We need a small remote-controlled tracked robot for the mine's survey and training section. Our own maintenance and automation team will build it, about five a year, so it has to suit people who fit, wire and repair it themselves. It drives along wet, dusty headings, shows the operator what's there, then touches a sample and tells whether it's coal, metal, a magnet or plastic. The samples are about 200 mm across with their middle some 150 mm off the floor. It must reach 90 mm ahead of its tracks and press with 50 N.

Parked, it should stay within 750 mm long, 520 wide and 470 high at any camera angle, and under 25 kg. It carries 20 kg on its back in a low case, centre of mass 50 mm up. Empty it climbs 45 degrees; loaded, short ramps of 30. I want 1 m/s on the flat and 35 mm under the belly even on a hard bump. The camera should turn 150 degrees each way and tilt 15 up and down; setting the tilt by hand is fine. A run lasts half an hour, up to ten minutes of it hard climbing, on a 25.9 V lithium pack like those we already charge, at 330 W rated draw. Radio has to work at 150 m in the open. If it drops out, or someone hits the stop, the robot must stand still, on a slope too.

It's a mid-priced tool: spend where it keeps the thing running, not on looks. We have a fitting shop with welding, lathes, mills and printers, and the usual outside firms for sheet metal, castings, mouldings, gears, rubber, springs, electronics and coatings.

---

**1. What the slopes ask of the tracks**

I budget 20 kg for the robot, so 40 kg loaded. The sprocket's pitch radius is 14 × 18 / 2π = 40 mm.
- Empty at 45°: 20 × 9.81 × sin 45° / 2 = 69 N a track, or 2.8 N m.
- Loaded at 30°: 98 N a track, or 3.9 N m.
- Turning on the spot, loaded, at a friction of 0.6: 0.6 × 392 × 352 / (4 × 378) = 55 N a track, or 2.2 N m. Tracks 378 apart with 352 on the ground turn easily.

Tipping limits the loaded slope. The payload's centre is 247 above the ground and 161 ahead of the last road wheel, so on its own it would tip at atan(161/247) = 33°. The lower hull helps; I estimate 40° for the whole.

**2. A narrow hull with the motors lengthwise**

The hull is a 250 wide box between two 82 wide tracks. Coaxial motors pointing at each other would be simplest. A motor with brake is 125 long and a gearbox about 44, so two take 338. Even at the 520 width limit the hull would be only about 307 inside. Worm gearboxes turn the motors lengthwise, behind the battery.

Nose and tail slope up by 43 over 53. A square nose would hang 3 below the line on which the track rises to its idler.

**3. Fast enough, yet held on a slope**

Each side has a 24 V, 120 W motor with a 10:1 worm. It gives 3.1 N m for 15 minutes and 7.5 peak. At 286 rpm the track runs 286 × 14 × 18 mm a minute, or 1.2 m/s.

A self-locking worm of about 50:1 would hold the robot without a brake, but 3,000 rpm would then give only 0.25 m/s. I keep 10:1 and use spring-applied motor brakes that hold 6 N m at the sprocket.

The sprocket overhangs the wall bearing by 72, and the gearbox bearings sit 47 further in. Peak pull plus belt tension is 187 + 2 × 40 = 267 N. The wall bearing takes 680 N and the gearbox 410 N of its 1,300. In bending the C45 shaft sees 267 × 72 / 331 = 58 MPa at the wall bearing, where it is 15 thick, and 410 × 23.5 / 169 = 57 MPa at its 12 mm end; torque brings the latter to about 70. An encoder on a toothed belt outside each wall reads the sprocket shaft one to one.

**4. Ten sprung wheels inside the tracks**

Wheels fixed to the frames would be cheaper, but one stone would then lift a whole track. Each twin nylon wheel hangs on a bell crank of two 1.52 steel cheeks, with a bronze bush and an extension spring of 6.9 N/mm.
- At rest a usual spring carries 1.8 × 6.9 × 40.5 / 27 = 19 N at its wheel.
- At the 13° stop it carries 77 N (front 55). All ten carry 726 N against 392 loaded.

A frame spacer in a notch of the cheeks stops the arm both ways. Two 1.9 S355 frames, 18 apart, carry the arms and the idler on ten standoffs a side. The idler slides in a long slot to tension the track.

**5. Touching the sample without ramming it**

Driving the whole robot onto the sample needs no extra axis, but only grip limits its push: loaded, 0.6 × 392 = 235 N. A separate slide moves the sensor plate 100 mm on two 10 mm rods, 168 apart.

A T8 × 2 screw drives it and holds position without current. At 30 % efficiency 50 N needs 0.05 N m of the stepper's 0.4. I count on 150 N.

Inductive, capacitive, Hall and optical sensors sit within 78 mm of the sample's middle. The inductive sensor's cap touches first; the capacitive and Hall faces stay 1 behind it.

**6. Seeing round, over the load**

The camera stands on a nylon housing in front of the payload. Its foot lifts it over a case about 110 high; 40 lower, only 70 would clear when it looks back and down.

A stepper turns it through 18:54 gears; I count on 0.6 N m. With the camera 60 ahead of the pan axis, its 0.5 kg would ask 0.21 N m on a 45° slope and 0.26 when tilted down, too much for a friction ring that the stepper can still turn. So it stands over the axis: tilted, its centre is 15 out and asks 0.05. A felt ring under the turntable, set to 0.3, holds that without current, and the stepper needs 0.35 of its 0.6. At a friction of 0.3 the ring must press with 35 N at a mean radius of 29. The fitter checks its drag with a spring balance: 0.1 to 0.5 N m will do, otherwise a thicker or thinner ring goes in.

A peg stops the camera at 170° each way, so the lead in the hollow shaft can't wind up. Tilt is by hand against nylon washers.

Both aerials stand inside this housing, above the steel lid, where they are protected and nylon lets the signal through.

**7. A lid that is also the load bed**

The 1.21 lid sheet would dish under 20 kg. Two ribs pass the load to two angles along the lid, which stand on ledges in the hatch's corners. Each rib end brings 49 N, 143 mm from the ledge: about 90 MPa at the angle's screw holes, or 95 if a case set back puts a side's whole 98 N on one rib. The ledges also set the gasket's squeeze from 4 to 2.7.

**8. Power and stopping**

A 9 Ah pack feeds a 30 A fuse. One relay feeds all motor drivers. Its coil and the brakes hang on a circuit through the stop button and a board relay that drops out with the radio. The button's head stands 10 behind the tracks, so backing into a wall also stops the robot.

The thick supply leads stay behind the battery, and most signal leads run above the boards. Sensor leads enter through a sliding tube and loop on a tray, whose edge is taped against chafing.

**Making five a year**

No piece pays for a mould or die.
- Hull, lid, frames, cheeks and brackets: laser-cut sheet, bent where needed. Hull and lid are welded, then painted.
- Slide and battery supports: aluminium sheet and plate, which needs no paint.
- Pins, sleeves, hubs and shafts: turned, with bearing seats in one chucking where the piece allows.
- Sprockets, wheels and pan housing: turned from PA6 bar, then milled where needed.
- Bought: tracks, gearmotors, steppers, bearings, slide parts, camera, sensors, drivers, battery and straps.

**Assembly and service**

1. Press in the floor's studs, weld and paint the hull, then add the walls' studs and the standoffs.
2. Build the slide drive on the bench and lower it in; fit bushings, rods and sensor plate from the front.
3. Lower in each drive, bolt it to the wall, then add encoder, belt and sprocket.
4. Build each track unit on its outer frame, bolt it on whole, loop on the track. Then screw the drives' brackets to the floor.
5. Fit the electrics, battery and bridge with its boards.
6. Close the lid, with pan unit and camera on it, by four screws. Its leads have slack, so it lifts off to be unplugged. Loop the straps through its handles. Last, tension the tracks with the payload on.

**Check against the brief**

- Size: met. 668 × 460 × 427 parked; 464 high at full upward tilt.
- Mass under 25 kg: met. The design mass is 18.47 kg; my tally by pieces is nearer 20.5, so the first one gets weighed.
- 20 kg payload: met. The camera's housing starts 73 ahead of the lid's middle, so a long case sits further back and tips sooner. A steel stop across the lid ends its room 195 behind the middle, so one that fills the room is centred (195 − 73) / 2 = 61 behind. By the 53° estimated below, the robot's own centre is about 161 / tan 53° = 121 up, so the two together tip at atan((2 × 161 − 61) / (247 + 121)) = 35°. The room is 268 long and 151 wide, between the handles, and two straps through these hold the case down. At 100 high it holds 4 litres, so 20 kg takes a load of about 5 kg a litre, mostly metal; rock at 2.5 fills it at 10 kg. A shorter case goes against the camera's housing. If its straps slackened, one 200 long could slide back to the stop, 95 behind, and the robot would tip at atan((2 × 161 − 95) / (247 + 121)) = 32°.
- 45° empty: missed at a friction of 0.6, which ends at atan 0.6 = 31°; the torque is to be tested. The slope alone takes 2.8 of the rated 3.1 N m, which leaves 0.3 for the tracks' drag (if that takes more, stronger gearmotors must go in), and the ground must offer a friction of 1, not the 0.6 used above. The tracks need a tread with more bite, picked by pull tests in the mine; it may add drag. At a friction of 1, turning on the spot loaded takes 2.2 / 0.6 = 3.7 N m a track, above the 15-minute rating but below peak, so such turns must be short. I estimate that it tips only at 53°.
- 30° loaded: tipping met at steady speed with the case held as above; 3.9 N m is above the 15-minute rating and below peak. Short ramps only; heating and grip to be tested, as 30° takes a friction of 0.58.
- 1 m/s: met, 1.2.
- 35 mm under the belly: met, 38 under the screw heads with every arm at its stop. Wheel travel is only about 7 mm, and 5 at the front; much further up, the other wheels would meet a standoff.
- Reach 90 mm, 50 N: met, 103 mm. The drive gives 150 N, but at a friction of 0.6 the empty robot slides back at about 118. Parked, the sensor cap still stands 3.5 ahead of the tracks and takes the first knock.
- Pan and tilt: met, 170° and 20° each way. The brief's case, its centre 50 up, is about 100 high, and about 110 clears.
- Half an hour: met. 233 Wh / 330 W = 42 minutes of pack, with hard climbing held to the motors' 15.
- 330 W: met by a limit in the board's software. Without it the draw would be about 10 % over: motors 2 × 25.9 × 6.5 = 337 W, plus 25 W for brakes, camera, video and relay. The steppers come on top while they move. The board reads the drivers' currents and slows the tracks on climbs to hold the total at 330 W; their torque stays. At the rated current that leaves the motors (330 − 25) / 337 = 90 % of their power, less while a stepper moves.
- Stop and hold: met in brake torque, 6 N m against 3.9 loaded at 30°. Grip isn't shown: 0.58 is needed there against the 0.6 assumed, and at 45° the empty robot slides until the tread is changed. But with more bite, a stop while backing down 30° loaded puts 2 × 6 / 0.04 = 300 N of braking on 340 N of ground load. That acts like a slope of atan(300/340) = 41°, and it tips at 35°, so the brakes must change too. The pan stepper loses its current too; the friction ring then holds the camera, 0.3 N m against 0.05 on a 45° slope.
- Sorting the four materials, 150 m radio, and sealing against water and dust: to be tested.
- Showing the operator what's there: camera and transmitter are on board; hand control, video receiver and screen aren't in the model yet and must be chosen before the radio test.
- Firedamp and coal dust: open. Nothing on board is explosion-protected. The mine has yet to say whether either can occur where the robot drives; if so, the whole robot must be redesigned and certified for it, not only its electrics.
- Price: not costed.

**Open points**

The model that follows doesn't have these changes yet.
- Needed before release: a tread with more bite, picked by the pull tests.
- To go with it: weaker or softer-closing brakes, worked out to hold the loaded robot on 30° without tipping it.

design.py (build123d, millimetres) builds the pieces and their assembly, and ends with product, the parts list, where each made piece names the folder of its shop programs. Its other words: bodies: what moves as one, the first standing still; joins: how the copies of a body hold; joints: a tree, each at 0 in the pose drawn; stops: copies that meet at the end of a range; couples: gears, screws, belts and cables; springs: their two ends; cables: drawn only; order: each copy with the way it comes from, and how far; show: about six seconds of the product at work; carries: the load of its use; yearly: how many are made in a year; spec: the ratings, loads, sizes and flows of such a product; drives: what moves each axis; tools: tool points with their payload. Part 1 of 4:

FILE: design.py
"""A tracked survey robot. The nose points to -y; the robot's left is +x."""

from math import acos, atan2, copysign, cos, degrees, dist, hypot, pi, radians, sin, sqrt, tan

from build123d import *


SIDES = (1, -1)  # left, right
LIGHT, THIN, THICK, FRAME_T, HEAVY = 0.91, 1.21, 1.52, 1.9, 6.35  # steel sheet
ALU, ALU_THICK, ALU_PLATE = 1.9, 3.04, 6.35  # aluminium sheet and plate
STEEL_R, ALU_R = 1.5, 2  # inner bend radii
PITCH = {3: 0.5, 4: 0.7, 5: 0.8, 6: 1}
CLEAR = {3: 3.4, 4: 4.5, 5: 5.5, 6: 6.6}
BEARINGS = {"625": (5, 16, 5, 8.5), "688": (8, 16, 5, 10.6), "608": (8, 22, 7, 12.5), "6002": (15, 32, 9, 20.4), "6804": (20, 32, 7, 23.8)}  # bore, outside, width, inner ring
CIRCLIPS = {20: (19, 1.2, 2.6, 4), 22: (23, 1, 2.5, 4.2), 16: (16.8, 1, 2, 3.8)}  # DIN 471 and 472: groove, thickness, width, lug
CIRCLIP_PLAY = 0.1
CLINCH_HOLE, STUD_HOLE, PILLAR_HOLE, LID_POST_HOLE = 5.4, 4, 4.2, 7.1  # self-clinching M4 nut, M4 stud, M3 and M4 standoffs
LEAD_IN = 0.3
METAL_GRIP, NYLON_GRIP = 0.015, 0.08  # how much smaller a seat is than its bearing

# Hull and lid
HULL_X, HULL_Y, BELLY_Z, DECK_Z = 125, 296, 48, 178
BELLY_Y, DECK_Y, CHIN_Z, BROW_Z = 243, 267, 91, 154  # where the end chamfers begin and end
WALL_X, FLOOR_Z, NOSE_Y = HULL_X - THICK, BELLY_Z + THIN, -HULL_Y + THIN  # inner faces
HATCH_X, HATCH_Y = 116, 206
LEDGE = 24  # the deck runs across each corner of the hatch as a seat for the lid
LID_X, LID_Y, LID_Z, LID_LIP = 119, 209, 197, 7
LID_UNDER = LID_Z - THIN
GASKET, GASKET_SEATED, GASKET_W, GASKET_OUT = 4, 2.7, 6, 1.2
COAMING_H = LID_UNDER - GASKET_SEATED - DECK_Z
LID_SCREW_Z, LID_SCREW_PITCH, LID_SCREW_HOLE = 184.5, 16, 5.3
LID_SHOULDER_D, LID_SHOULDER_L, LID_WASHER_T, LID_WASHER_SEATED = 5, 4, 2, 1.6  # shoulder screws on rubber washers
LID_POST_L, HANGER_EDGE, HANGER_W, HANGER_Y = 6, 8, 13, 200
LID_RIB_Y, LID_RIB_H = (46, 71), 16
HANGER_X = HATCH_X + LID_WASHER_SEATED - LID_SHOULDER_L - LID_POST_L  # the posts pass the coaming with 1.5 a side
HANDLE_X, HANDLE_PITCH, HANDLE_H, HANDLE_W, HANDLE_BAR = 80, 128, 18, 9, 5
CASE_STOP_Y, CASE_STOP_H, CASE_STOP_FOOT, CASE_STOP_W = 195, 15, 11, 150
STRAP_Y, STRAP_W, STRAP_T = 35, 25, 1.5

# Tracks and running gear
TRACK_X, TRACK_W, TRACK_WEB, TRACK_LUGS = 189, 82, 4, 78
RIB_H, RIB_FOOT, RIB_TIP, GROOVE_W, GROOVE_RIB_H = 5, 10, 7, 18, 2
LUG_H, LUG_FOOT, LUG_TIP, LUG_W = 5, 9, 5.5, 13
DISC_IN, DISC_W, DISC_WEB = 12, 15, 4  # wheel and idler discs, from the track's middle
WHEEL_D, WHEEL_PITCH, FIRST_WHEEL_Y = 56, 88, -191
WHEEL_Z = RIB_H + TRACK_WEB + WHEEL_D / 2
WHEELS = [(FIRST_WHEEL_Y + k * WHEEL_PITCH, WHEEL_Z) for k in range(5)]
IDLER, IDLER_D = (-307, 113), 80
SPROCKET, SPROCKET_D, SPROCKET_TEETH = (251, 105), 76.4, 14
TOP_RUN = [(185, -46, 200), (-20, 1650, -1500), (-250, -243, 400)]  # the stiff band arches off each wheel and sags between

# Suspension: places as (rearward, up) from each arm's pivot
FRAME_IN, CHEEK_IN = 9, 6  # inner faces, from the track's middle
FRAME_OUT, CHEEK_OUT = FRAME_IN + FRAME_T, CHEEK_IN + THICK
ARM = dict(axle=(27, -48), pin=(30, 28), stop=(-10, 10), slope=56)
FRONT_ARM = dict(axle=(17, -52), pin=(30, 4), stop=(-18, 5), slope=47)
FRONT_TIE = (6, -27)  # holds the front arm's cheeks together
ARMS = [FRONT_ARM] + 4 * [ARM]
ARM_TRAVEL = 13  # degrees
NOTCH_W, NOTCH_RELIEF = 7.98, 0.5
PIN_D, SLEEVE_D, SLEEVE_BORE, FRONT_PIN_END = 8, 7.92, 5.1, 4
HOOK_PIN_D, HOOK_D, HOOK_W = 7.2, 6.8, 3  # a spring's eye, 7.4 inside, slides along its pin and drops into the waist
SPRING_SPAN, SPRING_D, SPRING_WIRE, SPRING_COILS, SPRING_PRELOAD = 52, 11, 1.8, 20, 1.8  # 6.9 N/mm, wound without initial tension
SPRING_L = SPRING_SPAN + HOOK_D + 2 * SPRING_WIRE  # over both eyes
BUSH_SEAT, BUSH_COLLAR, BUSH_HALF = 11, 12.5, 8.9
HUB_SEAT, HUB_COLLAR, HUB_HALF, HUB_BORE = 20, 22, 10.4, 14
HUB_GROOVE = (CHEEK_OUT + CIRCLIP_PLAY, CHEEK_OUT + CIRCLIPS[HUB_SEAT][1] + 2 * CIRCLIP_PLAY)
PRESS = 0.02  # centres bush and hub in the cheeks; collars, circlips and the spring pin hold them
AXLE_D, AXLE_HALF, AXLE_WASHER_T = 8, DISC_IN + DISC_W, 1
DISC_BOSS = DISC_IN - HUB_HALF - 0.05
STANDOFF_D, STANDOFF_L, STANDOFF_THREAD = 7.938, TRACK_X - FRAME_OUT - HULL_X, 11
RAIL_TOP, RAIL_UNDER, FRAME_HOLE = 106, 97.5, 5.2
SLOT_W, SLOT_FRONT, SLOT_REAR = 8.2, -315, -245  # the idler slides here to tension the track
IDLER_BEARING_IN, IDLER_SPACER_D, IDLER_COLLAR_D, IDLER_BORE, IDLER_MOUTH = 16, 15.875, 12.4, 8.1, 15
IDLER_HALF, IDLER_COLLAR_L = DISC_IN + DISC_W - DISC_WEB, IDLER_BEARING_IN - FRAME_OUT
IDLER_GROOVE = (IDLER_BEARING_IN - DISC_IN - CIRCLIPS[22][1] - CIRCLIP_PLAY, IDLER_BEARING_IN - DISC_IN)
PIVOTS = [(y - arm["axle"][0], z - arm["axle"][1]) for (y, z), arm in zip(WHEELS, ARMS)]
PINS = [(y + arm["pin"][0], z + arm["pin"][1]) for (y, z), arm in zip(PIVOTS, ARMS)]
STOPS = [(y + arm["stop"][0], z + arm["stop"][1]) for (y, z), arm in zip(PIVOTS, ARMS)]
ANCHORS = [(y + SPRING_SPAN * cos(radians(arm["slope"])), z - SPRING_SPAN * sin(radians(arm["slope"]))) for (y, z), arm in zip(PINS, ARMS)]
TIES = [(PIVOTS[0][0] + FRONT_TIE[0], PIVOTS[0][1] + FRONT_TIE[1])] + PINS[1:]
MOUNTS = STOPS + ANCHORS

# Track drive
HOUSING_D, HOUSING_L, HOUSING_PILOT, HOUSING_PILOT_L, HOUSING_MOUTH = 62, 32, 30, 3.5, 17
HOUSING_X = WALL_X - HOUSING_L
HOUSING_WAIST, WALL_FLANGE, GEARBOX_FLANGE, WALL_BOLT_R, GEARBOX_BOLT_R, ACCESS_HOLE = 38, 10, 6, 25.4, 24, 9
GEARBOX_D, GEARBOX_W, GEARBOX_PILOT_L, WORM_RISE, MOTOR_D, MOTOR_FROM, MOTOR_L = 64, 44, 2, 27, 54, 36, 105
GEARBOX_PILOT, GEARBOX_BORE, OUTPUT_PROUD, BRAKE_D, BRAKE_L = 32, 12, 1.5, 48, 20
GEARBOX_X = HOUSING_X - GEARBOX_W / 2
SHAFT_D, SHAFT_SEAT_D, SHAFT_PLAY, SHAFT_COLLAR_D, SHAFT_FROM, SHAFT_TO = 15, 15.01, 0.03, 18.5, 50, 184
SHAFT_FLOAT = 0.1  # keeps the gearbox from preloading the bearing
COLLAR_X = HOUSING_X + OUTPUT_PROUD + SHAFT_FLOAT
SEAL_D, SEAL_W, SEAL_X = 24, 5, 121  # lip seal 15 x 24 x 5
BEARING_X = SEAL_X - BEARINGS["6002"][2]
KEY_W, KEY_L, KEY_SUNK, KEY_X = 4, 25, 2.5, 70  # DIN 6885 A 4 x 4 x 25
CROSS_PIN_D, CROSS_PIN_L, CROSS_PIN_X = 4, 36, 175
SPROCKET_X, SPROCKET_HUB_D, SPROCKET_HUB_L, SPROCKET_W, SPROCKET_RIM = 144, 25, 5, 80, 17
SPROCKET_CORE_D, SPROCKET_DISH_D, SPROCKET_DISH, SPROCKET_BORE_L = 40, 50, 9, 42
TOOTH_W, TOOTH_ROOT_D, TOOTH_ROOT_R, TOOTH_FLANK = 13, 61.2, 3.7, 18  # the flanks lean as the lugs' do
BRACKET_X, BRACKET_FOOT, BRACKET_Y = HOUSING_X - GEARBOX_W, 19, (200, 238)
BRACKET_SCREWS = [(BRACKET_X - 12, y) for y in (BRACKET_Y[0] + 9, BRACKET_Y[1] - 9)]

# Encoder belts, between hull and track
ENCODER, ENCODER_D, ENCODER_L, ENCODER_PILOT, ENCODER_BOLT_R = (-10, 133), 40, 39, 20, 15
PULLEY_X, PULLEY_D, PULLEY_TEETH, PULLEY_HUB_L, PULLEY_W = 129, 25, 40, 5, 9  # GT2, 40 teeth
BELT_X, BELT_W, BELT_T = PULLEY_X + PULLEY_HUB_L + PULLEY_W / 2, 6, 0.9
ROLLER, ROLLER_D, ROLLER_W, ROLLER_LIP, ROLLER_MOUTH = (72, 132), 25, 10, 2.5, 12
ROLLER_GROOVE = (ROLLER_LIP + BEARINGS["625"][2], ROLLER_LIP + BEARINGS["625"][2] + CIRCLIPS[16][1] + CIRCLIP_PLAY)
LEVER_PIVOT, LEVER_CLAMP, LEVER_SWING = (56, 138), (41, 145), 15
ROLLER_X = BELT_X - PULLEY_W / 2
POST_D, POST_L = 7.938, ROLLER_X + ROLLER_LIP - HULL_X - HEAVY

# Pan unit
PAN_Y, PAN_FOOT_D, PAN_TOP_D, PAN_H, PAN_ROOM_D, PAN_ROOF, PAN_BOLT_R, PAN_THREAD = -131, 115, 110, 68, 100, 16, 54, 10
PAN_DOWEL_D, PAN_DOWEL_L, PAN_DOWEL_SUNK, PAN_DOWEL_HOLE, LOCATING_PLAY = 3, 10, 8, 2.95, 0.03
PAN_TOP = LID_Z + PAN_H
PAN_ROOF_Z = PAN_TOP - PAN_ROOF
PAN_RANGE, PAN_STOP_R, PAN_STOP_W, PAN_STOP_DEPTH, PAN_PEG_D, PAN_PEG_L = 170, 40, 9.525, 5, 9, 6.5
TABLE_GAP, TABLE_T, TABLE_RECESS, TABLE_HOLE = 2.5, 8, 5, 14.5
FELT_D, FELT_BORE = 68, 46  # friction ring, squeezed from 3 to the turntable's gap
SKIRT_D, SKIRT_T, SKIRT_W, SKIRT_PLAY = PAN_TOP_D - 1, 4, 3, 0.8
TABLE_Z = PAN_TOP + TABLE_GAP
TABLE_TOP = TABLE_Z + TABLE_T
PAN_SHAFT_D, PAN_SHAFT_FIT_D, PAN_SHAFT_BORE, PAN_SHOULDER_D, PAN_FLANGE_D, PAN_FLANGE_T, PAN_FLANGE_BOLT_R = 20, 19.97, 12, 23.5, 42, 6, 15.5
MODULE, GEAR_TEETH, PINION_TEETH, BACKLASH = 0.8, 54, 18, 0.08
GEAR_Z, GEAR_W, GEAR_HUB_D, GEAR_SCREW_Z, GEAR_FLAT, GEAR_FLAT_W = 206.5, 8, 32, 230, 0.5, 9.525
MAGNET_R, MAGNET_D, MAGNET_T = 15.3, 6, 3
PINION_Z, PINION_HUB_D, PINION_HUB_L, PINION_W = 199, 12, 7, 9
PAN_MOTOR_Y = PAN_Y + MODULE * (GEAR_TEETH + PINION_TEETH) / 2
PLUG_X, PLUG_D, PLUG_HOLE = 53.5, 28, 20
STEPPER_W, STEPPER_L, STEPPER_PILOT, STEPPER_HOLES, STEPPER_THREAD, STEPPER_SHAFT, STEPPER_SHAFT_L = 42, 38, 22, 31, 4.5, 5, 24  # NEMA 17
AERIALS, SMA_D, GROMMET_HOLE = [(30, PAN_Y - 25), (-30, PAN_Y - 25)], 6.35, 10
SMA_L, SMA_PITCH, SMA_NUT_T, SMA_MATED, CAMERA_LEAD_D = 11, 0.7, 2.5, 4.5, 3.6  # SMA bulkhead jack, 1/4-36
HALL_L, HOME_TIP_Z = 30, GEAR_Z - 1.5

# Camera and its tilt bracket
TILT_Y, TILT_Z, TILT_RANGE, TILT_HOLE = -111, 341, 20, 5.2
CRADLE_X, CRADLE_Y, CRADLE_H, CAMERA_SCREW_Y = 31, (-125, -78), 16.5, (-117, -86)
TRIPOD_D, TRIPOD_PITCH, TRIPOD_L = 6.35, 1.27, 9.5  # camera thread 1/4-20 UNC
FOOT_X, FOOT_Y, FOOT_TIP = CRADLE_X - THICK - 1, (-178, -96), 9  # within the turntable's edge, to turn past the payload
CAMERA_BASE, CAMERA_TOP, CAMERA_W, CAMERA_H, CAMERA_Y = 351, 425, 78, 70, (-225, -36)
CAMERA_Z = CAMERA_BASE + 0.5 + CAMERA_H / 2
SHIELD_Y, VISOR_L, SHIELD_KNEE, SHIELD_HEM = (-225, -23), 15, (36, 420), (49, 386)
LENS_AT, LENS_D, LAMPS_AT, LAMP_D, EYE_AT, EYE_D, FACE_RECESS = (0, 13), 26, [(19, -7), (-19, -7)], 20, (0, -22), 5, 4
FACE_RIM, GLAND_D, GLAND_L, SHIELD_SCREW_Y = 4, 12, 6, -140

# Sensor slide
STROKE, ROD_D, ROD_L, ROD_X, ROD_Z = 100, 10, 170, 84, 116
BUSHING_D, BUSHING_L, BUSHING_FLANGE_D, BUSHING_FLANGE_T, BUSHING_BOLT_R, BUSHING_SINK = 19, 55, 40, 6, 14.5, 4.1  # LMFC10LUU
BUSHING_IN = (BUSHING_L - BUSHING_FLANGE_T) / 2
YOKE_Y = -HULL_Y + BUSHING_IN + STROKE
YOKE_BACK, YOKE_H, YOKE_POST_W = YOKE_Y + ALU_PLATE, 24, 28
PLATE_BACK = YOKE_Y - ROD_L
PLATE_Y, PLATE_X, PLATE_Z, PLATE_CORNER, PLATE_CHAMFER = PLATE_BACK - ALU_THICK, 120, (97, 198), 5, (19, 22)
METAL_SENSOR_Z, SIDE_SENSOR_X, SIDE_SENSOR_Z, OPTIC_Z, OPTIC_W, OPTIC_SCREWS = 168, 67, 136, 117, 16, [(5, 130), (-5, 130)]
METAL_SENSOR_L, METAL_SENSOR_OUT, CAPACITIVE_L, CAPACITIVE_OUT, HALL_OUT, OPTIC_L, OPTIC_OUT = 45, 6, 36, 14, 14, 16, 3
SENSOR_CAP_L = 9  # the capacitive and Hall sensors end 1 behind this cap, which meets the sample
TUBE_Z, TUBE_D, TUBE_WALL, TUBE_Y, TUBE_SEAT, TUBE_SEAL_L = 134, 14.287, 1.2, (-322, -160), 14.4, 8
SENSOR_LEADS = {"metal": (4.6, -2.5, 1.8), "capacitive": (4, 2.5, 1.8), "magnetic": (2.9, -2.5, -2.8), "optical": (2.5, 2.5, -2.8)}  # diameter and place in the tube
TUBE_BUSH_D, TUBE_BUSH_L, TUBE_BUSH_FLANGE_D, TUBE_BUSH_FLANGE_T, TUBE_BUSH_SPIGOT, TUBE_BUSH_IN, TUBE_BUSH_BOLT_R = 22, 16, 36, 4, 18, 7.5, 14.5
WIPER_BORE, WIPER_CORD, WIPER_GROOVE_D, WIPER_GROOVE = 14, 1.78, 17.3, (10, 12.5)  # O-ring AS568-015
TRAY_X, TRAY_Z, TRAY_END, TRAY_LIP, TRAY_LIP_END, TRAY_LEG_X, TRAY_FOOT_L = (-90, -27), 129, -100, 11, -135, (-68, -48), 20
TRAY_TIE, TRAY_TAB_W, TRAY_FOOT_SCREW = (-35, ROD_Z), 16, (sum(TRAY_LEG_X) / 2, TRAY_END + 12)
TAPE_W, TAPE_T, TAPE_Y, TAPE_L = 12, 0.25, -130, STROKE + 25
LOOP_X, CABLE_TIE_Y, CABLE_TIE_W, CABLE_TIE_ROOM = (-40, -78), -120, 3.6, (10, 10)  # both strands of the sensor leads' loop
LEAD_Z, LEAD_D, LEAD, LEAD_Y, LEAD_L = 108, 8, 2, -294, 150  # T8 x 2
LEAD_NUT_D, LEAD_NUT_FLANGE_D, LEAD_NUT_FLANGE_T, LEAD_NUT_BOLT_R = 10.2, 22, 3.5, 8
COUPLING_D, COUPLING_L, COUPLING_Y, COUPLING_SCREW, SLIDE_MOTOR_Y = 19, 25, -143.5, 6.5, -119
BLOCK_BACK = NOSE_Y + ALU_PLATE
THRUST_L, THRUST_H, THRUST_PITCH, THRUST_FLANGE_T, THRUST_BOSS_L = 48, 27, 36.5, 4.5, 8.4  # flanged bearing KFL08
THRUST_RING_D, THRUST_RING_L, THRUST_SCREW = 12, 12, 10.2
SLIDE_BRACKET_X, SLIDE_FOOT_L, SLIDE_ARM_Z, SLIDE_TIE, SLIDE_TIE_Z = 25, 26, (84, 100), (35, ROD_Z), (88, 124)
SLIDE_FOOT_SCREWS = [(x, SLIDE_MOTOR_Y - 16) for x in (-16, 12)]
LIMITS_Y, LIMIT_Z, LIMIT_PITCH, LIMIT_T, LIMIT_L, LIMIT_SETTING, FLAG_X = (-167, -270), 90.5, 12, 8, 24, 3, 31

# Electrics
VOLTS = 25.9
BATTERY_X, BATTERY_Y, BATTERY_H, BATTERY_PLAY, PAD_T, PAD_SEATED = 60, (-68, 88), 40, 0.3, 3, 2
BATTERY_RAIL_W, BATTERY_RAIL_T = 15, 6  # the pack lies on two rubber rails, clear of dents in the floor
BATTERY_Z = FLOOR_Z + BATTERY_RAIL_T
BRIDGE_UNDER = BATTERY_Z + BATTERY_H + PAD_SEATED
BRIDGE_FOOT_X, BRIDGE_TAB_W, BRIDGE_TAB_H = 82, 30, 14
BRIDGE_STUDS = [(s * 74, y) for s in SIDES for y in (-50, 70)]
PILLAR_L = 8
BOARD_Y, BOARD_W, BOARD_L, BOARD_T, BOARD_Z = -20, 120, 96, 1.6, BRIDGE_UNDER + PILLAR_L
BOARD_HOLES = [(s * 52, t * 40) for s in SIDES for t in SIDES]
SOCKETS = {  # on the board
    "supply": (-34, 41), "right driver": (-54, 25), "radio": (-54, 8), "home": (-54, -8), "video": (-54, -20),
    "magnetic": (-38, -42), "metal": (-26, -42), "optical": (-14, -42), "capacitive": (-2, -42), "limit in": (10, -42), "limit out": (22, -42),
    "stop": (54, -26), "coil": (54, -16), "slide motor": (54, -2), "pan motor": (54, 24), "left driver": (38, 42),
    "left brake": (54, 11), "right brake": (-54, -30),
}
DRIVER_X, DRIVER_Y, DRIVER_W, DRIVER_L = 30, 60, 56, 52
DRIVER_HOLES = [(s * 22, t * 14 - 6) for s in SIDES for t in SIDES]
PILLARS = [(x, BOARD_Y + y) for x, y in BOARD_HOLES] + [(s * DRIVER_X + x, DRIVER_Y + y) for s in SIDES for x, y in DRIVER_HOLES]
POLES = {"battery": 19.5, "ground": 6.5, "logic": -6.5, "drive": -19.5}
STRIP_Y, STRIP_W, STRIP_H, FUSE_Y, EAR_T, EAR_REACH, STRIP_EAR, ENTRY_Z = 166, 20, 24, 125, 3, 22, 33, 66
FUSE_L, RELAY_W, RELAY_H = 30, 28, 40
STRIP_L, BRANCH_Y, BRANCH_W, BRANCH_H = 50, 194, 18, 30
DIODE_Y, DIODE_W, DIODE_T, DIODE_H, DIODE_TAB = 222, 28.5, 7.5, 20, 9  # GBPC case
STUDS = BRIDGE_STUDS + [(POLES[p], FUSE_Y + t * EAR_REACH) for p in ("battery", "drive") for t in SIDES] + [(s * STRIP_EAR, y) for y in (STRIP_Y, BRANCH_Y) for s in SIDES]
PANEL_Z, PANEL_X, STOP_D, STOP_L, SWITCH_D, SWITCH_L, BUTTON_THREAD = 125, 32, 22, 42, 16, 32, 16
MUSHROOM_D, MUSHROOM_H = 32, 12
FLOOR_SCREWS = [(s * x, y) for s in SIDES for x, y in BRACKET_SCREWS] + SLIDE_FOOT_SCREWS + [TRAY_FOOT_SCREW]


# Sketch helpers


def polar(r, angle, centre=(0, 0)):
    return centre[0] + r * cos(radians(angle)), centre[1] + r * sin(radians(angle))


def ring_of(r, count, start, centre=(0, 0)):
    return [polar(r, start + 360 * k / count, centre) for k in range(count)]


def bearing_to(point, origin=(0, 0)):
    return degrees(atan2(point[1] - origin[1], point[0] - origin[0]))


def outline(points, plane=Plane.XY):
    """A polygon; a third number rounds that corner."""
    corners = [p[:2] for p in points]
    area = sum(a[0] * b[1] - a[1] * b[0] for a, b in zip(corners, corners[1:] + corners[:1]))
    with BuildSketch(plane) as shape:
        Polygon(*(corners if area > 0 else corners[::-1]), align=None)
        for x, y, r in (p for p in points if len(p) == 3):
            fillet(shape.vertices().sort_by_distance((x, y, 0))[0], r)
    return shape.sketch


def curved(points):
    """A face of lines and arcs; a pair of points is an arc through the first to the second."""
    here, edges = points[0], []
    for step in points[1:]:
        is_arc = isinstance(step[0], tuple)
        edges.append(Edge.make_three_point_arc(here, *step) if is_arc else Edge.make_line(here, step))
        here = step[1] if is_arc else step
    face = Face(Wire(edges + [Edge.make_line(here, points[0])] if dist(here, points[0]) > 1e-6 else edges))
    return face if face.normal_at().Z > 0 else -face


def half_section(points):
    """Radius and height of a turned piece, corner by corner; a third number chamfers that corner."""
    corners = []
    for before, here, after in zip(points[-1:] + points[:-1], points, points[1:] + points[:1]):
        if len(here) == 2:
            corners.append(here)
            continue
        for other in (before, after):
            share = here[2] / dist(here[:2], other[:2])
            corners.append((here[0] + (other[0] - here[0]) * share, here[1] + (other[1] - here[1]) * share))
    return outline(corners, Plane.XZ)


def folded(points, thickness, radius, plane):
    """The section of a bent sheet whose one face follows the points, with the metal on its left."""
    ways = [radians(bearing_to(b, a)) for a, b in zip(points, points[1:])]
    near, far = [], []
    for point, into, out in zip(points, ways[:1] + ways, ways + ways[-1:]):
        turn = (out - into + pi) % (2 * pi) - pi
        radii = [(), ()] if abs(turn) < 1e-9 else [(radius + thickness,), (radius,)][:: 1 if turn > 0 else -1]
        near.append((*point, *radii[0]))
        far.append((*polar(thickness / cos(turn / 2), degrees(into + turn / 2) + 90, point), *radii[1]))
    return outline(near + far[::-1], plane)


def wraps(wheels):
    """How a band lies on wheels (y, z, r), taken anticlockwise: centre, radius, first angle and sweep. A negative radius presses from outside."""
    leaves = [bearing_to(b, a) - degrees(acos((a[2] - b[2]) / dist(a[:2], b[:2]))) for a, b in zip(wheels, wheels[1:] + wheels[:1])]
    return [(w[:2], w[2], leaves[k - 1], (leaves[k] - leaves[k - 1]) % copysign(360, w[2])) for k, w in enumerate(wheels)]


def wrapped(wheels, offset=0):
    """The face inside such a band."""
    steps = []
    for centre, r, start, sweep in wraps(wheels):
        steps += [polar(r + offset, start, centre), (polar(r + offset, start + sweep / 2, centre), polar(r + offset, start + sweep, centre))]
    return curved(steps)


def stations(wheels, count):
    """Evenly spaced places along such a band, their x pointing outward; one lies straight behind the first wheel."""
    arcs, runs = wraps(wheels), []
    for (centre, r, start, sweep), (next_centre, next_r, leave, _) in zip(arcs, arcs[1:] + arcs[:1]):
        runs += [(radians(sweep) * r, centre, r, start, True), (dist(polar(r, leave, centre), polar(next_r, leave, next_centre)), centre, r, leave, False)]
    length, places = sum(run[0] for run in runs), []
    for k in range(count):
        s = (radians(-arcs[0][2] % 360) * arcs[0][1] + k * length / count) % length
        for run, centre, r, angle, is_arc in runs:
            if s <= run:
                angle += degrees(s / r) if is_arc else 0
                places.append(Location(polar(0 if is_arc else s, angle + 90, polar(r, angle, centre)), angle))
                break
            s -= run
    return places


def spur(teeth):
    """Involute teeth, 20 degrees, the first on +x."""
    pitch_r = MODULE * teeth / 2
    base, root, tip = pitch_r * cos(radians(20)), pitch_r - 1.25 * MODULE, pitch_r + MODULE
    low = max(base, root)
    involute = lambda r: sqrt((r / base) ** 2 - 1) - acos(base / r)
    half = lambda r: degrees((pi * MODULE / 2 - BACKLASH) / (2 * pitch_r) + involute(pitch_r) - involute(max(r, base)))
    steps = [polar(root, -half(root))]
    for k in range(teeth):
        at = lambda r, side, k=k: polar(r, 360 * k / teeth + side * half(r))
        steps += [at(low, -1)] * (low > root) + [(at(pitch_r, -1), at(tip, -1)), (at(tip, 0), at(tip, 1)), (at(pitch_r, 1), at(low, 1))]
        steps += [at(root, 1)] * (low > root) + [(polar(root, 360 * (k + 0.5) / teeth), at(root, -1, k + 1))]
    return curved(steps)


def drill_depth(d, thread):
    return thread + 3 * PITCH[d]


def tapped(d, thread):
    """The room of a blind tapped hole, down from z = 0."""
    core, depth = (d - PITCH[d]) / 2, drill_depth(d, thread)
    with BuildPart() as hole:
        revolve(half_section([(0, 0), (d / 2, 0), (d / 2, -thread), (core, -thread), (core, -depth), (0, -depth - 0.6 * core)]), Axis.Z)
    return hole.part


def sleeve(outside, bore, length):
    return half_section([(bore / 2, 0), (outside / 2, 0, LEAD_IN), (outside / 2, length, LEAD_IN), (bore / 2, length)])


def upright(x):
    """Sketch x is the robot's y, sketch y its z."""
    return Plane.YZ.offset(x)


def facing(y):
    """Sketch x is the robot's x, sketch y its z; it faces the nose."""
    return Plane.XZ.offset(-y)


BELOW, ABOVE = (Align.CENTER, Align.CENTER, Align.MAX), (Align.CENTER, Align.CENTER, Align.MIN)
WALL_BOLTS, GEARBOX_BOLTS, ENCODER_BOLTS = ring_of(WALL_BOLT_R, 3, 90), ring_of(GEARBOX_BOLT_R, 3, 30), ring_of(ENCODER_BOLT_R, 3, 90)
BUSHING_BOLTS = [p for s in SIDES for p in ring_of(BUSHING_BOLT_R, 4, 45, (s * ROD_X, ROD_Z))]
TUBE_BUSH_BOLTS, LEAD_NUT_BOLTS = ring_of(TUBE_BUSH_BOLT_R, 4, 45, (0, TUBE_Z)), ring_of(LEAD_NUT_BOLT_R, 4, 45, (0, LEAD_Z))
RODS = [(s * ROD_X, ROD_Z) for s in SIDES]
STEPPER_BOLTS, PAN_BOLTS, TABLE_BOLTS = ring_of(STEPPER_HOLES / sqrt(2), 4, 45), ring_of(PAN_BOLT_R, 4, 45), ring_of(PAN_FLANGE_BOLT_R, 4, 45)
HANDLE_SCREWS = [(s * HANDLE_X, t * HANDLE_PITCH / 2) for s in SIDES for t in SIDES]
PAN_DOWELS = ring_of(PAN_BOLT_R, 2, 0)
LID_SCREWS = [(t * LID_SCREW_PITCH / 2, LID_SCREW_Z) for t in SIDES]
THRUST_BOLTS = [(s * THRUST_PITCH / 2, LEAD_Z) for s in SIDES]
LIMIT_SCREWS = [(y + t * LIMIT_PITCH / 2, LIMIT_Z) for y in LIMITS_Y for t in SIDES]


def about(centre, points):
    return [(centre[0] + a, centre[1] + b) for a, b in points]


# Hull


def make_hull_side():
    corner = STEEL_R + THIN
    rear = [(BELLY_Y, BELLY_Z, corner), (HULL_Y, CHIN_Z, corner), (HULL_Y, BROW_Z), (DECK_Y, DECK_Z, STEEL_R + LIGHT)]
    with BuildPart() as side:
        with BuildSketch():
            add(outline(rear + [(-y, *rest) for y, *rest in rear[::-1]]))
            for d, places in (
                (FRAME_HOLE, MOUNTS),
                (HOUSING_PILOT + 0.2, [SPROCKET]),
                (CLEAR[6], about(SPROCKET, WALL_BOLTS)),
                (ENCODER_PILOT + 0.2, [ENCODER]),
                (CLEAR[3], about(ENCODER, ENCODER_BOLTS)),
                (STUD_HOLE, [LEVER_PIVOT, LEVER_CLAMP]),
            ):
                with Locations(places):
                    Circle(d / 2, mode=Mode.SUBTRACT)
        extrude(amount=THICK)
    return side.part


def make_belly():
    rim = BROW_Z - LIGHT * cos(atan2(DECK_Z - BROW_Z, HULL_Y - DECK_Y))  # the deck's edge rests here for a corner weld
    rear = [(BELLY_Y, BELLY_Z), (HULL_Y, CHIN_Z), (HULL_Y, rim)]
    with BuildPart() as belly:
        extrude(folded([(-y, z) for y, z in rear[::-1]] + rear, THIN, STEEL_R, Plane.YZ), WALL_X, both=True)
        with BuildSketch(facing(NOSE_Y)):
            for d, places in ((BUSHING_D + 0.4, RODS), (CLEAR[4], BUSHING_BOLTS), (TUBE_BUSH_SPIGOT + 0.4, [(0, TUBE_Z)]), (CLEAR[3], TUBE_BUSH_BOLTS)):
                with Locations(places):
                    Circle(d / 2)
        extrude(amount=THIN, mode=Mode.SUBTRACT)
        with BuildSketch(facing(HULL_Y)):  # stop button, main switch and charging socket
            for d, x in ((STOP_D, 0), (SWITCH_D, PANEL_X), (8, -PANEL_X)):
                with Locations((x, PANEL_Z)):
                    Circle((d + 0.3) / 2)
        extrude(amount=THIN, mode=Mode.SUBTRACT)
        with BuildSketch(Plane.XY.offset(BELLY_Z)):
            for d, places in ((STUD_HOLE, STUDS), (CLEAR[4], FLOOR_SCREWS[:4] + [(0, DIODE_Y)]), (CLEAR[5], FLOOR_SCREWS[4:])):
                with Locations(places):
                    Circle(d / 2)
        extrude(amount=THIN, mode=Mode.SUBTRACT)
    return belly.part


def make_deck():
    with BuildPart() as deck:
        extrude(folded([(HULL_Y, BROW_Z), (DECK_Y, DECK_Z), (-DECK_Y, DECK_Z), (-HULL_Y, BROW_Z)], LIGHT, STEEL_R, Plane.YZ), WALL_X, both=True)
        with BuildSketch(Plane.XY.offset(DECK_Z)) as hatch:
            Rectangle(2 * (HATCH_X - LIGHT), 2 * (HATCH_Y - LIGHT))
            chamfer(hatch.vertices(), LEDGE)
        extrude(amount=-LIGHT, mode=Mode.SUBTRACT)
    return deck.part


def make_coaming():
    """One side and one end of the hatch's rim."""
    with BuildPart() as coaming:
        extrude(folded([(HATCH_X, LIGHT - HATCH_Y), (HATCH_X, HATCH_Y), (-HATCH_X, HATCH_Y)], LIGHT, STEEL_R, Plane.XY), COAMING_H)
        with BuildSketch(upright(HATCH_X)), Locations(about((0, -DECK_Z), LID_SCREWS)):
            Circle(LID_SCREW_HOLE / 2)
        extrude(amount=-LIGHT, mode=Mode.SUBTRACT)
    return coaming.part


def make_lid():
    relief = STEEL_R + THIN + 0.6
    with BuildPart() as lid:
        for half, other, plane in ((LID_X, LID_Y, Plane.XZ), (LID_Y, LID_X, Plane.YZ)):
            extrude(folded([(half, -LID_LIP), (half, 0), (-half, 0), (-half, -LID_LIP)], THIN, STEEL_R, plane), other - relief, both=True)
        with BuildSketch():
            for d, places in (
                (CLEAR[4], HANDLE_SCREWS),
                (CLEAR[3], about((0, PAN_Y), PAN_BOLTS) + about((0, PAN_MOTOR_Y), STEPPER_BOLTS)),
                (STEPPER_PILOT + LOCATING_PLAY, [(0, PAN_MOTOR_Y)]),  # pilot and dowels set the pan gears' centres
                (PAN_DOWEL_D + LOCATING_PLAY, about((0, PAN_Y), PAN_DOWELS)),
                (GROMMET_HOLE, [(0, PAN_Y)]),
                (8.4, [(0, PAN_Y - MAGNET_R)]),
                (SMA_D + 0.25, AERIALS),
            ):
                with Locations(places):
                    Circle(d / 2)
        extrude(amount=-THIN, mode=Mode.SUBTRACT)
    return lid.part


def make_lid_gasket():
    with BuildPart() as gasket:
        with BuildSketch():
            RectangleRounded(2 * (HATCH_X + GASKET_OUT), 2 * (HATCH_Y + GASKET_OUT), 4)
            RectangleRounded(2 * (HATCH_X + GASKET_OUT - GASKET_W), 2 * (HATCH_Y + GASKET_OUT - GASKET_W), 2, mode=Mode.SUBTRACT)
        extrude(amount=GASKET)
    return gasket.part


def make_handle():
    width, leg, bar, knee = HANDLE_W, 9, HANDLE_BAR, 10
    half = (HANDLE_PITCH + leg) / 2
    with BuildPart() as handle:
        top = [(half - leg, 0), (half, 0), (half, HANDLE_H, knee)]
        under = [(leg - half, HANDLE_H - bar, 4), (half - leg, HANDLE_H - bar, 4)]
        extrude(outline(top + [(-y, *rest) for y, *rest in top[::-1]] + under, Plane.YZ), width / 2, both=True)
        fillet([e for e in handle.edges() if abs(abs(e.center().X) - width / 2) < 0.01 and e.center().Z > 0.1], 1.5)
        with GridLocations(0, HANDLE_PITCH, 1, 2):
            Cylinder(2, 9, align=ABOVE, mode=Mode.SUBTRACT)
    return handle.part


def make_case_stop():
    """An angle across the lid, behind the payload"""
    with BuildPart() as stop:
        extrude(folded([(CASE_STOP_Y, CASE_STOP_H), (CASE_STOP_Y, 0), (CASE_STOP_Y + CASE_STOP_FOOT, 0)], THIN, STEEL_R, Plane.YZ), CASE_STOP_W / 2, both=True)
    return stop.part


def make_case_strap():
    """Drawn without a payload, pulled tight round both handles' bars"""
    width, height = 2 * HANDLE_X + HANDLE_W, HANDLE_BAR
    with BuildPart() as strap:
        with BuildSketch(Plane.XZ):
            RectangleRounded(width + 2 * STRAP_T, height + 2 * STRAP_T, 2)
            RectangleRounded(width, height, 0.5, mode=Mode.SUBTRACT)
        extrude(amount=STRAP_W / 2, both=True)
    return strap.part


def make_lid_hanger():
    """An angle along the lid that takes its screws and keeps its ends down on the gasket. Both ends stand on the deck's ledges"""
    outer, hem, step = HANGER_X + THIN, LID_SCREW_Z - HANGER_EDGE, HATCH_Y - LEDGE
    with BuildPart() as hanger:
        extrude(folded([(outer, hem), (outer, LID_UNDER), (outer - HANGER_W, LID_UNDER)], THIN, STEEL_R, Plane.XZ), HANGER_Y, both=True)
        with BuildSketch(upright(HANGER_X)):
            for t in SIDES:
                add(outline([(t * step, hem), (t * (step + 3), DECK_Z), (t * HANGER_Y, DECK_Z), (t * HANGER_Y, hem)]))
            with Locations(LID_SCREWS):
                Circle(LID_POST_HOLE / 2)
        extrude(amount=THIN, mode=Mode.SUBTRACT)
    return hanger.part


def make_lid_rib():
    """An angle across the lid, from hanger to hanger, under the payload and the handles' screws"""
    (web, edge), hem = LID_RIB_Y, LID_UNDER - LID_RIB_H
    with BuildPart() as rib:
        extrude(folded([(edge, LID_UNDER), (web, LID_UNDER), (web, hem)], LIGHT, STEEL_R, Plane.YZ), HANGER_X + THIN - HANGER_W - 0.5, both=True)
        with BuildSketch(facing(web + LIGHT)), Locations((0, hem)):
            Rectangle(2 * HANGER_X, LID_RIB_H - THIN - STEEL_R - 0.5, align=(Align.CENTER, Align.MIN))
        extrude(amount=LIGHT)
        with Locations([(x, y, LID_UNDER) for x, y in HANDLE_SCREWS[::2]]):
            Hole(CLEAR[4] / 2, LIGHT)
    return rib.part


# Running gear


def make_track():
    web = TRACK_WEB / 2
    wheels = [(*SPROCKET, SPROCKET_D / 2 + web), *TOP_RUN, (*IDLER, IDLER_D / 2 + web), (*WHEELS[0], WHEEL_D / 2 + web), (*WHEELS[-1], WHEEL_D / 2 + web)]
    places = stations(wheels, TRACK_LUGS)
    tooth = lambda height, foot, tip: outline([(0, -foot / 2 - 0.5), (height, -tip / 2), (height, tip / 2), (0, foot / 2 + 0.5)])
    edge, groove = TRACK_W / 2, GROOVE_W / 2
    with BuildPart() as cleat:  # a tread rib, lower in the groove, and a drive lug inside each edge
        extrude(tooth(web + RIB_H, RIB_FOOT, RIB_TIP), edge, both=True)
        with Locations((web + GROOVE_RIB_H, 0, 0)):
            Box(RIB_H, 2 * RIB_FOOT, 2 * groove, align=(Align.MIN, Align.CENTER, Align.CENTER), mode=Mode.SUBTRACT)
        for z in (-edge, edge - LUG_W):
            extrude(Pos(0, 0, z) * tooth(-web - LUG_H, LUG_FOOT, LUG_TIP), LUG_W)
    with BuildPart() as track:
        with BuildSketch():
            add(wrapped(wheels, web))
            add(wrapped(wheels, -web), mode=Mode.SUBTRACT)
        extrude(amount=edge, both=True)
        with Locations(places):
            add(cleat.part)
    return track.part


def make_track_frame():
    lobe = 6.5
    under = [polar(lobe, -130, ANCHORS[0])]  # the lower edge: a lobe round each spring anchor, an arch over each wheel
    for k, anchor in enumerate(ANCHORS):
        under.append((polar(lobe, -90, anchor), polar(lobe, -40 if k == 0 else 35 if k == 4 else -55, anchor)))
        if k < 4:
            under.append(((WHEELS[k + 1][0] - (12 if k == 0 else -4), 70.5 if k == 0 else 78.5), polar(lobe, -125, ANCHORS[k + 1])))
    nose = (SLOT_FRONT, IDLER[1])
    with BuildPart() as frame:
        with BuildSketch():
            add(curved([polar(14.5, 90, nose), (polar(14.5, 180, nose), polar(14.5, 262, nose)), (-229, 84), (-207, 81), ((-175, 70), under[0]), *under[1:],
                        ((170, 96), (136, RAIL_TOP)), (-189, RAIL_TOP), (-197.5, 125), (-207, 125), ((-213.5, 130), (-220.5, 126))]))
            for window in (
                [(-199, RAIL_UNDER), ((-201, 95.5), (-199, 93.5)), ((-175, 86), (-158, 71)), ((-155, 70.5), (-153.5, 73)), (-153.5, RAIL_UNDER)],
                [(-132, RAIL_UNDER), (-132, 93.5), (-123, 90.5), (-121.5, 79), ((-100, 84.5), (-73, 77.5)), (-66, 86), (-72, RAIL_UNDER)],
                [(-37, RAIL_UNDER), ((-40, 94.7), (-37, 92)), ((-12, 89.5), (15, 77.5)), (27, 86.5), (21, RAIL_UNDER)],
                [(74, RAIL_UNDER), (71, 91), ((88, 86), (103, 77.5)), (112, 86), (106, RAIL_UNDER)],
                [(133, RAIL_UNDER), ((131, 95), (133, 92.5)), ((148, 91), (166, 88.5)), ((150, 95.5), (133, RAIL_UNDER))],
            ):
                add(curved(window), mode=Mode.SUBTRACT)
            with Locations(((SLOT_FRONT + SLOT_REAR) / 2, IDLER[1])):
                SlotCenterToCenter(SLOT_REAR - SLOT_FRONT, SLOT_W, mode=Mode.SUBTRACT)
            with Locations((-224, IDLER[1] + 1)), GridLocations(9.5, 0, 3, 1):
                SlotCenterToCenter(10, 4, rotation=120, mode=Mode.SUBTRACT)
            with Locations(MOUNTS + PIVOTS):
                Circle(FRAME_HOLE / 2, mode=Mode.SUBTRACT)
        extrude(amount=FRAME_T)
    return frame.part


def stop_notch(arm):
    """The frame's spacer lies in this notch and ends the arm's travel both ways."""
    r, first = hypot(*arm["stop"]) - NOTCH_RELIEF, bearing_to(arm["stop"])
    last, half = first - ARM_TRAVEL, NOTCH_W / 2
    rest, bump = polar(r, first), polar(r, last)
    return curved([polar(half, first + 90, polar(r + 12, first)), polar(half, first + 90, rest), (polar(half, first + 135, rest), polar(r - half, first)),
                   (polar(r - half, (first + last) / 2), polar(r - half, last)), (polar(half, last - 135, bump), polar(half, last - 90, bump)), polar(half, last - 90, polar(r + 12, last))])


def make_arm_cheek():
    axle, pin, eye, tip = ARM["axle"], ARM["pin"], HUB_SEAT / 2 + 4, 6.5
    with BuildPart() as cheek:
        with BuildSketch():
            add(curved([polar(tip, 70, pin), ((-3, 26), (-15.5, -5)), ((-4.5, -34), polar(eye, 225, axle)), (polar(eye, 315, axle), polar(eye, 70, axle)),
                        ((11.5, -6), polar(tip, -80, pin)), (polar(tip, 0, pin), polar(tip, 70, pin))]))
            add(stop_notch(ARM), mode=Mode.SUBTRACT)
            SlotArc(Edge.make_three_point_arc((4.5, 14), (8.5, 21), (15, 26.5)), 5.5, mode=Mode.SUBTRACT)
            for d, place in ((BUSH_SEAT, (0, 0)), (HUB_SEAT, axle), (4.2, pin)):
                with Locations(place):
                    Circle(d / 2, mode=Mode.SUBTRACT)
        extrude(amount=THICK)
    return cheek.part


def make_front_cheek():
    axle, pin, eye, tip = FRONT_ARM["axle"], FRONT_ARM["pin"], HUB_SEAT / 2 + 4, 6
    with BuildPart() as cheek:
        with BuildSketch():
            add(curved([polar(tip, 80, pin), ((5, 15), (-13, 17)), ((-21, 9), (-21, -2)), ((-8, -30), polar(eye, 200, axle)), (polar(eye, 290, axle), polar(eye, 55, axle)),
                        ((20, -22), polar(tip, -60, pin)), (polar(tip, 10, pin), polar(tip, 80, pin))]))
            add(stop_notch(FRONT_ARM), mode=Mode.SUBTRACT)
            for d, place in ((BUSH_SEAT, (0, 0)), (HUB_SEAT, axle), (FRONT_PIN_END + 0.1, pin), (4.2, FRONT_TIE)):
                with Locations(place):
                    Circle(d / 2, mode=Mode.SUBTRACT)
        extrude(amount=THICK)
    return cheek.part


def hooked(half):
    """The outside of a pin with a waist for the spring's hook."""
    r, groove = HOOK_PIN_D / 2, HOOK_D / 2
    return [(r, -half, LEAD_IN), (r, -HOOK_W / 2), (groove, -HOOK_W / 2), (groove, HOOK_W / 2), (r, HOOK_W / 2), (r, half, LEAD_IN)]


def make_spring_pin():
    with BuildPart() as pin:
        revolve(half_section([(2, -CHEEK_IN), *hooked(CHEEK_IN), (2, CHEEK_IN)]), Axis.Z)  # M4 through
    return pin.part


def make_front_pin():
    """Its ends lie flush in the cheeks, to pass under the frame's rail."""
    r = FRONT_PIN_END / 2
    with BuildPart() as pin:
        revolve(half_section([(0, -CHEEK_OUT), (r, -CHEEK_OUT, LEAD_IN), (r, -CHEEK_IN), *hooked(CHEEK_IN), (r, CHEEK_IN), (r, CHEEK_OUT, LEAD_IN), (0, CHEEK_OUT)]), Axis.Z)
    return pin.part


def make_spring_anchor():
    with BuildPart() as anchor:
        revolve(half_section([(SLEEVE_BORE / 2, -FRAME_IN), *hooked(FRAME_IN), (SLEEVE_BORE / 2, FRAME_IN)]), Axis.Z)
    return anchor.part


def make_frame_spacer():
    with BuildPart() as spacer:
        revolve(sleeve(SLEEVE_D, SLEEVE_BORE, 2 * FRAME_IN), Axis.Z)
    return spacer.part


def make_standoff():
    with BuildPart() as standoff:
        revolve(sleeve(STANDOFF_D, 0, STANDOFF_L), Axis.Z)
        with Locations(Pos(0, 0, STANDOFF_L), Rot(180, 0, 0)):
            add(tapped(5, STANDOFF_THREAD), mode=Mode.SUBTRACT)
    return standoff.part


def make_spring():
    outer, inner = SPRING_D / 2, SPRING_D / 2 - SPRING_WIRE
    eyes = SPRING_L - SPRING_D
    coils = eyes - 2 * inner - SPRING_WIRE
    with BuildPart() as spring:
        with BuildSketch(Plane.XZ), Locations((0, SPRING_L / 2)):
            SlotCenterToCenter(eyes, SPRING_D, rotation=90)
            SlotCenterToCenter(eyes, 2 * inner, rotation=90, mode=Mode.SUBTRACT)
            Rectangle(2 * SPRING_D, coils, mode=Mode.SUBTRACT)
        extrude(amount=SPRING_WIRE / 2, both=True)
        with Locations((0, 0, SPRING_L / 2)):
            Cylinder(outer, coils)
            Cylinder(inner, coils, mode=Mode.SUBTRACT)
    return spring.part


def make_pivot_bush():
    seat = (BUSH_SEAT + PRESS) / 2
    with BuildPart() as bush:
        end = [(BUSH_COLLAR / 2, CHEEK_IN), (seat, CHEEK_IN), (seat, BUSH_HALF, LEAD_IN), (PIN_D / 2, BUSH_HALF, LEAD_IN)]
        revolve(half_section(end + [(r, -z, *c) for r, z, *c in end[::-1]]), Axis.Z)
    return bush.part


def make_wheel_hub():
    """Each cheek lies between the collar and a circlip"""
    seat, groove, (_, outside, width, _) = (HUB_SEAT + PRESS) / 2, CIRCLIPS[HUB_SEAT][0] / 2, BEARINGS["688"]
    bore, (near, far) = (outside - METAL_GRIP) / 2, HUB_GROOVE
    with BuildPart() as hub:
        end = [(HUB_COLLAR / 2, CHEEK_IN), (seat, CHEEK_IN), (seat, near), (groove, near), (groove, far), (seat, far), (seat, HUB_HALF, LEAD_IN),
               (bore, HUB_HALF, LEAD_IN), (bore, HUB_HALF - width), (HUB_BORE / 2, HUB_HALF - width)]
        revolve(half_section(end + [(r, -z, *c) for r, z, *c in end[::-1]]), Axis.Z)
    return hub.part


def make_wheel_axle():
    """The wheel's bolt clamps this sleeve, not the nylon"""
    with BuildPart() as axle:
        revolve(sleeve(AXLE_D, SLEEVE_BORE, 2 * AXLE_HALF), Axis.Z)
    return axle.part


def make_wheel_disc():
    """The cone on its back bears on the bearing's inner ring."""
    bore = (AXLE_D - NYLON_GRIP) / 2
    with BuildPart() as disc:
        revolve(half_section([(bore, -DISC_BOSS, LEAD_IN), (BEARINGS["688"][3] / 2, -DISC_BOSS), (6.5, 0), (WHEEL_D / 2, 0, 1), (WHEEL_D / 2, DISC_W, 1), (bore, DISC_W)]), Axis.Z)
    return disc.part

def make_idler_disc():
    seat, floor, groove, (near, far) = (BEARINGS["608"][1] - NYLON_GRIP) / 2, DISC_W - DISC_WEB, CIRCLIPS[22][0] / 2, IDLER_GROOVE
    with BuildPart() as disc:
        revolve(half_section([(seat, 0, 0.5), (IDLER_D / 2, 0, 1), (IDLER_D / 2, DISC_W, 1), (IDLER_MOUTH / 2, DISC_W), (IDLER_MOUTH / 2, floor), (seat, floor),
                              (seat, far), (groove, far), (groove, near), (seat, near)]), Axis.Z)
    return disc.part


def make_idler_spacer():
    with BuildPart() as spacer:
        revolve(sleeve(IDLER_SPACER_D, IDLER_BORE, 2 * FRAME_IN), Axis.Z)
    return spacer.part


def make_idler_collar():
    with BuildPart() as collar:
        revolve(sleeve(IDLER_COLLAR_D, IDLER_BORE, IDLER_COLLAR_L), Axis.Z)
    return collar.part


def make_shoulder_screw(shoulder, length, d, thread, head, height, key):
    end = -length - thread
    with BuildPart() as screw:
        revolve(half_section([(0, end), (d / 2, end, 0.1 * d), (d / 2, -length), (shoulder / 2, -length, LEAD_IN), (shoulder / 2, 0), (head / 2, 0), (head / 2, height, 0.1 * d), (0, height)]), Axis.Z)
        with BuildSketch(Plane.XY.offset(height)):
            RegularPolygon(key / 2, 6, major_radius=False)
        extrude(amount=-0.6 * height, mode=Mode.SUBTRACT)
    return screw.part


# Track drive


def tooth_gap():
    """One side of the gap on +x: its root, the start of its flank, and a point of that flank outside the tips."""
    start = polar(TOOTH_ROOT_R, 90 + TOOTH_FLANK, (TOOTH_ROOT_D / 2 + TOOTH_ROOT_R, 0))
    return (TOOTH_ROOT_D / 2, 0), start, polar(SPROCKET_D / 2 - start[0] + 2, TOOTH_FLANK, start)


def make_sprocket():
    """Behind its teeth each rim stays whole, and guides the track between its two rows of lugs"""
    root, start, end = tooth_gap()
    tip, core, hub, bore, dish = SPROCKET_D / 2, SPROCKET_CORE_D / 2, SPROCKET_HUB_D / 2, SHAFT_D / 2, SPROCKET_DISH_D / 2
    back, face = SPROCKET_HUB_L, SPROCKET_HUB_L + SPROCKET_W
    with BuildPart() as sprocket:
        revolve(half_section([(bore, 0, 0.5), (hub, 0, 0.5), (hub, back), (tip, back, 0.5), (tip, back + SPROCKET_RIM), (core, back + SPROCKET_RIM), (core, face - SPROCKET_RIM),
                              (tip, face - SPROCKET_RIM), (tip, face, 0.5), (dish, face, 0.5), (dish, face - SPROCKET_DISH), (0, face - SPROCKET_DISH),
                              (0, SPROCKET_BORE_L), (bore, SPROCKET_BORE_L)]), Axis.Z)
        with BuildSketch(Plane.XY.offset(back), Plane.XY.offset(face - TOOTH_W)), PolarLocations(0, SPROCKET_TEETH):
            add(curved([end, start, (root, (start[0], -start[1])), (end[0], -end[1])]))
        extrude(amount=TOOTH_W, mode=Mode.SUBTRACT)
        with Locations((0, 0, CROSS_PIN_X - SPROCKET_X)):
            Cylinder(CROSS_PIN_D / 2, SPROCKET_CORE_D + 2, rotation=(90, 0, 0), mode=Mode.SUBTRACT)
    return sprocket.part


def make_drive_shaft():
    """Its z is the distance from the robot's middle. Its long collar lies between the gearbox's hollow output and the wall bearing."""
    stub, fit, seat, collar, seal_end = (GEARBOX_BORE - SHAFT_PLAY) / 2, (SHAFT_D - SHAFT_PLAY) / 2, SHAFT_SEAT_D / 2, SHAFT_COLLAR_D / 2, SEAL_X + SEAL_W + 1
    with BuildPart() as shaft:
        revolve(half_section([(0, SHAFT_FROM), (stub, SHAFT_FROM, 0.5), (stub, COLLAR_X), (collar, COLLAR_X, LEAD_IN), (collar, BEARING_X, LEAD_IN),
                              (seat, BEARING_X), (seat, seal_end), (fit, seal_end + 1), (fit, SHAFT_TO, 0.8), (0, SHAFT_TO)]), Axis.Z)
        with BuildSketch(Plane.XZ.offset(KEY_SUNK - GEARBOX_BORE / 2)), Locations((0, KEY_X)):
            SlotOverall(KEY_L, KEY_W, rotation=90)
        extrude(amount=-KEY_W, mode=Mode.SUBTRACT)
        with Locations((0, 0, CROSS_PIN_X)):
            Cylinder(CROSS_PIN_D / 2, SHAFT_D + 2, rotation=(90, 0, 0), mode=Mode.SUBTRACT)
    return shaft.part


def make_bearing_housing():
    outside = BEARINGS["6002"][1]
    shoulder, seal_floor, end = SEAL_X - HOUSING_X, SEAL_X + SEAL_W - HOUSING_X, HOUSING_L + HOUSING_PILOT_L
    seat, rim, waist = (outside - METAL_GRIP) / 2, HOUSING_D / 2, HOUSING_WAIST / 2
    with BuildPart() as housing:
        revolve(half_section([(seat, 0, 0.5), (rim, 0, 0.5), (rim, GEARBOX_FLANGE), (waist, GEARBOX_FLANGE), (waist, HOUSING_L - WALL_FLANGE), (rim, HOUSING_L - WALL_FLANGE),
                              (rim, HOUSING_L, 0.5), (HOUSING_PILOT / 2, HOUSING_L), (HOUSING_PILOT / 2, end, 0.5),
                              (HOUSING_MOUTH / 2, end), (HOUSING_MOUTH / 2, seal_floor), (SEAL_D / 2, seal_floor), (SEAL_D / 2, shoulder, 0.5), (seat, shoulder)]), Axis.Z)
        with Locations((0, 0, HOUSING_L)):
            with Locations(WALL_BOLTS):
                Hole(3, WALL_FLANGE)  # M6 through
            with Locations(GEARBOX_BOLTS):  # the gearbox's screws and their key pass through the wall flange
                CounterBoreHole(CLEAR[5] / 2, ACCESS_HOLE / 2, WALL_FLANGE, HOUSING_L)
    return housing.part


def make_left_motor_bracket():
    """Ties the gearbox's inner face to the floor."""
    (front, rear), knee = BRACKET_Y, FLOOR_Z + 10
    with BuildPart() as bracket:
        extrude(folded([(BRACKET_X - BRACKET_FOOT, FLOOR_Z), (BRACKET_X, FLOOR_Z), (BRACKET_X, knee)], THIN, STEEL_R, facing(rear)), rear - front)
        with BuildSketch(upright(BRACKET_X)):
            add(curved([(front, knee), (rear, knee), polar(30, -60, SPROCKET), (polar(30, 45, SPROCKET), polar(30, 155, SPROCKET))]))
            with Locations(SPROCKET):
                Circle(GEARBOX_PILOT / 2 + 0.1, mode=Mode.SUBTRACT)
                with Locations(GEARBOX_BOLTS):
                    Circle(CLEAR[5] / 2, mode=Mode.SUBTRACT)
        extrude(amount=-THIN)
        with Locations([(x, y, FLOOR_Z) for x, y in BRACKET_SCREWS]):
            Cylinder(CLINCH_HOLE / 2, THIN, align=ABOVE, mode=Mode.SUBTRACT)
    return bracket.part


def make_right_motor_bracket():
    with BuildPart() as bracket:
        add(make_left_motor_bracket())
        mirror(about=Plane.YZ, mode=Mode.REPLACE)
    return bracket.part


def make_gearmotor():
    """Worm gearbox about z, with the motor above it along -x and the brake on the motor's end."""
    r, end = MOTOR_D / 2, MOTOR_FROM + MOTOR_L
    with BuildPart() as motor:
        Cylinder(GEARBOX_D / 2, GEARBOX_W)
        chamfer(motor.edges().filter_by(GeomType.CIRCLE), 1.5)
        Cylinder(GEARBOX_PILOT / 2 - 0.02, GEARBOX_W + 2 * GEARBOX_PILOT_L)
        with Locations(Location(Plane((0, WORM_RISE, 0), z_dir=(-1, 0, 0)))):
            add(revolve(half_section([(0, -24), (14, -24, 2), (14, MOTOR_FROM - 8), (20, MOTOR_FROM), (r, MOTOR_FROM, 1), (r, MOTOR_FROM + 9), (r - 1, MOTOR_FROM + 9), (r - 1, end - 14),
                                      (r, end - 14), (r, end, 2), (BRAKE_D / 2, end), (BRAKE_D / 2, end + BRAKE_L, 1.5), (0, end + BRAKE_L)]), Axis.Z, mode=Mode.PRIVATE))
        with Locations((-90, WORM_RISE - r - 3, 0)):  # terminals
            Box(20, 10, 20)
        Cylinder(10.1, GEARBOX_W + 10, mode=Mode.SUBTRACT)
        with Locations([(x, y, t * (GEARBOX_W / 2 - 5)) for x, y in GEARBOX_BOLTS for t in SIDES]):
            Cylinder(2.5, 10, mode=Mode.SUBTRACT)
    return motor.part


def make_gearmotor_output():
    with BuildPart() as output:
        with BuildSketch():
            Circle(10)
            Circle(GEARBOX_BORE / 2, mode=Mode.SUBTRACT)
            Rectangle(KEY_W + 0.03, 7.8, align=(Align.CENTER, Align.MIN), mode=Mode.SUBTRACT)
        extrude(amount=GEARBOX_W / 2 + OUTPUT_PROUD, both=True)
    return output.part


def make_key():
    with BuildPart() as key:
        with BuildSketch(Plane.XZ.offset(KEY_SUNK - GEARBOX_BORE / 2)):
            SlotOverall(KEY_L, KEY_W, rotation=90)
        extrude(amount=-KEY_W)
    return key.part


def make_shaft_seal():
    lip = SHAFT_D / 2
    with BuildPart() as seal:
        revolve(half_section([(SEAL_D / 2, 0), (SEAL_D / 2, SEAL_W, LEAD_IN), (lip + 0.6, SEAL_W), (lip, 1.5), (lip, 1), (lip + 1.5, 1), (lip + 1.8, 3.5), (SEAL_D / 2 - 1.3, 3.5), (SEAL_D / 2 - 1.3, 0)]), Axis.Z)
    return seal.part
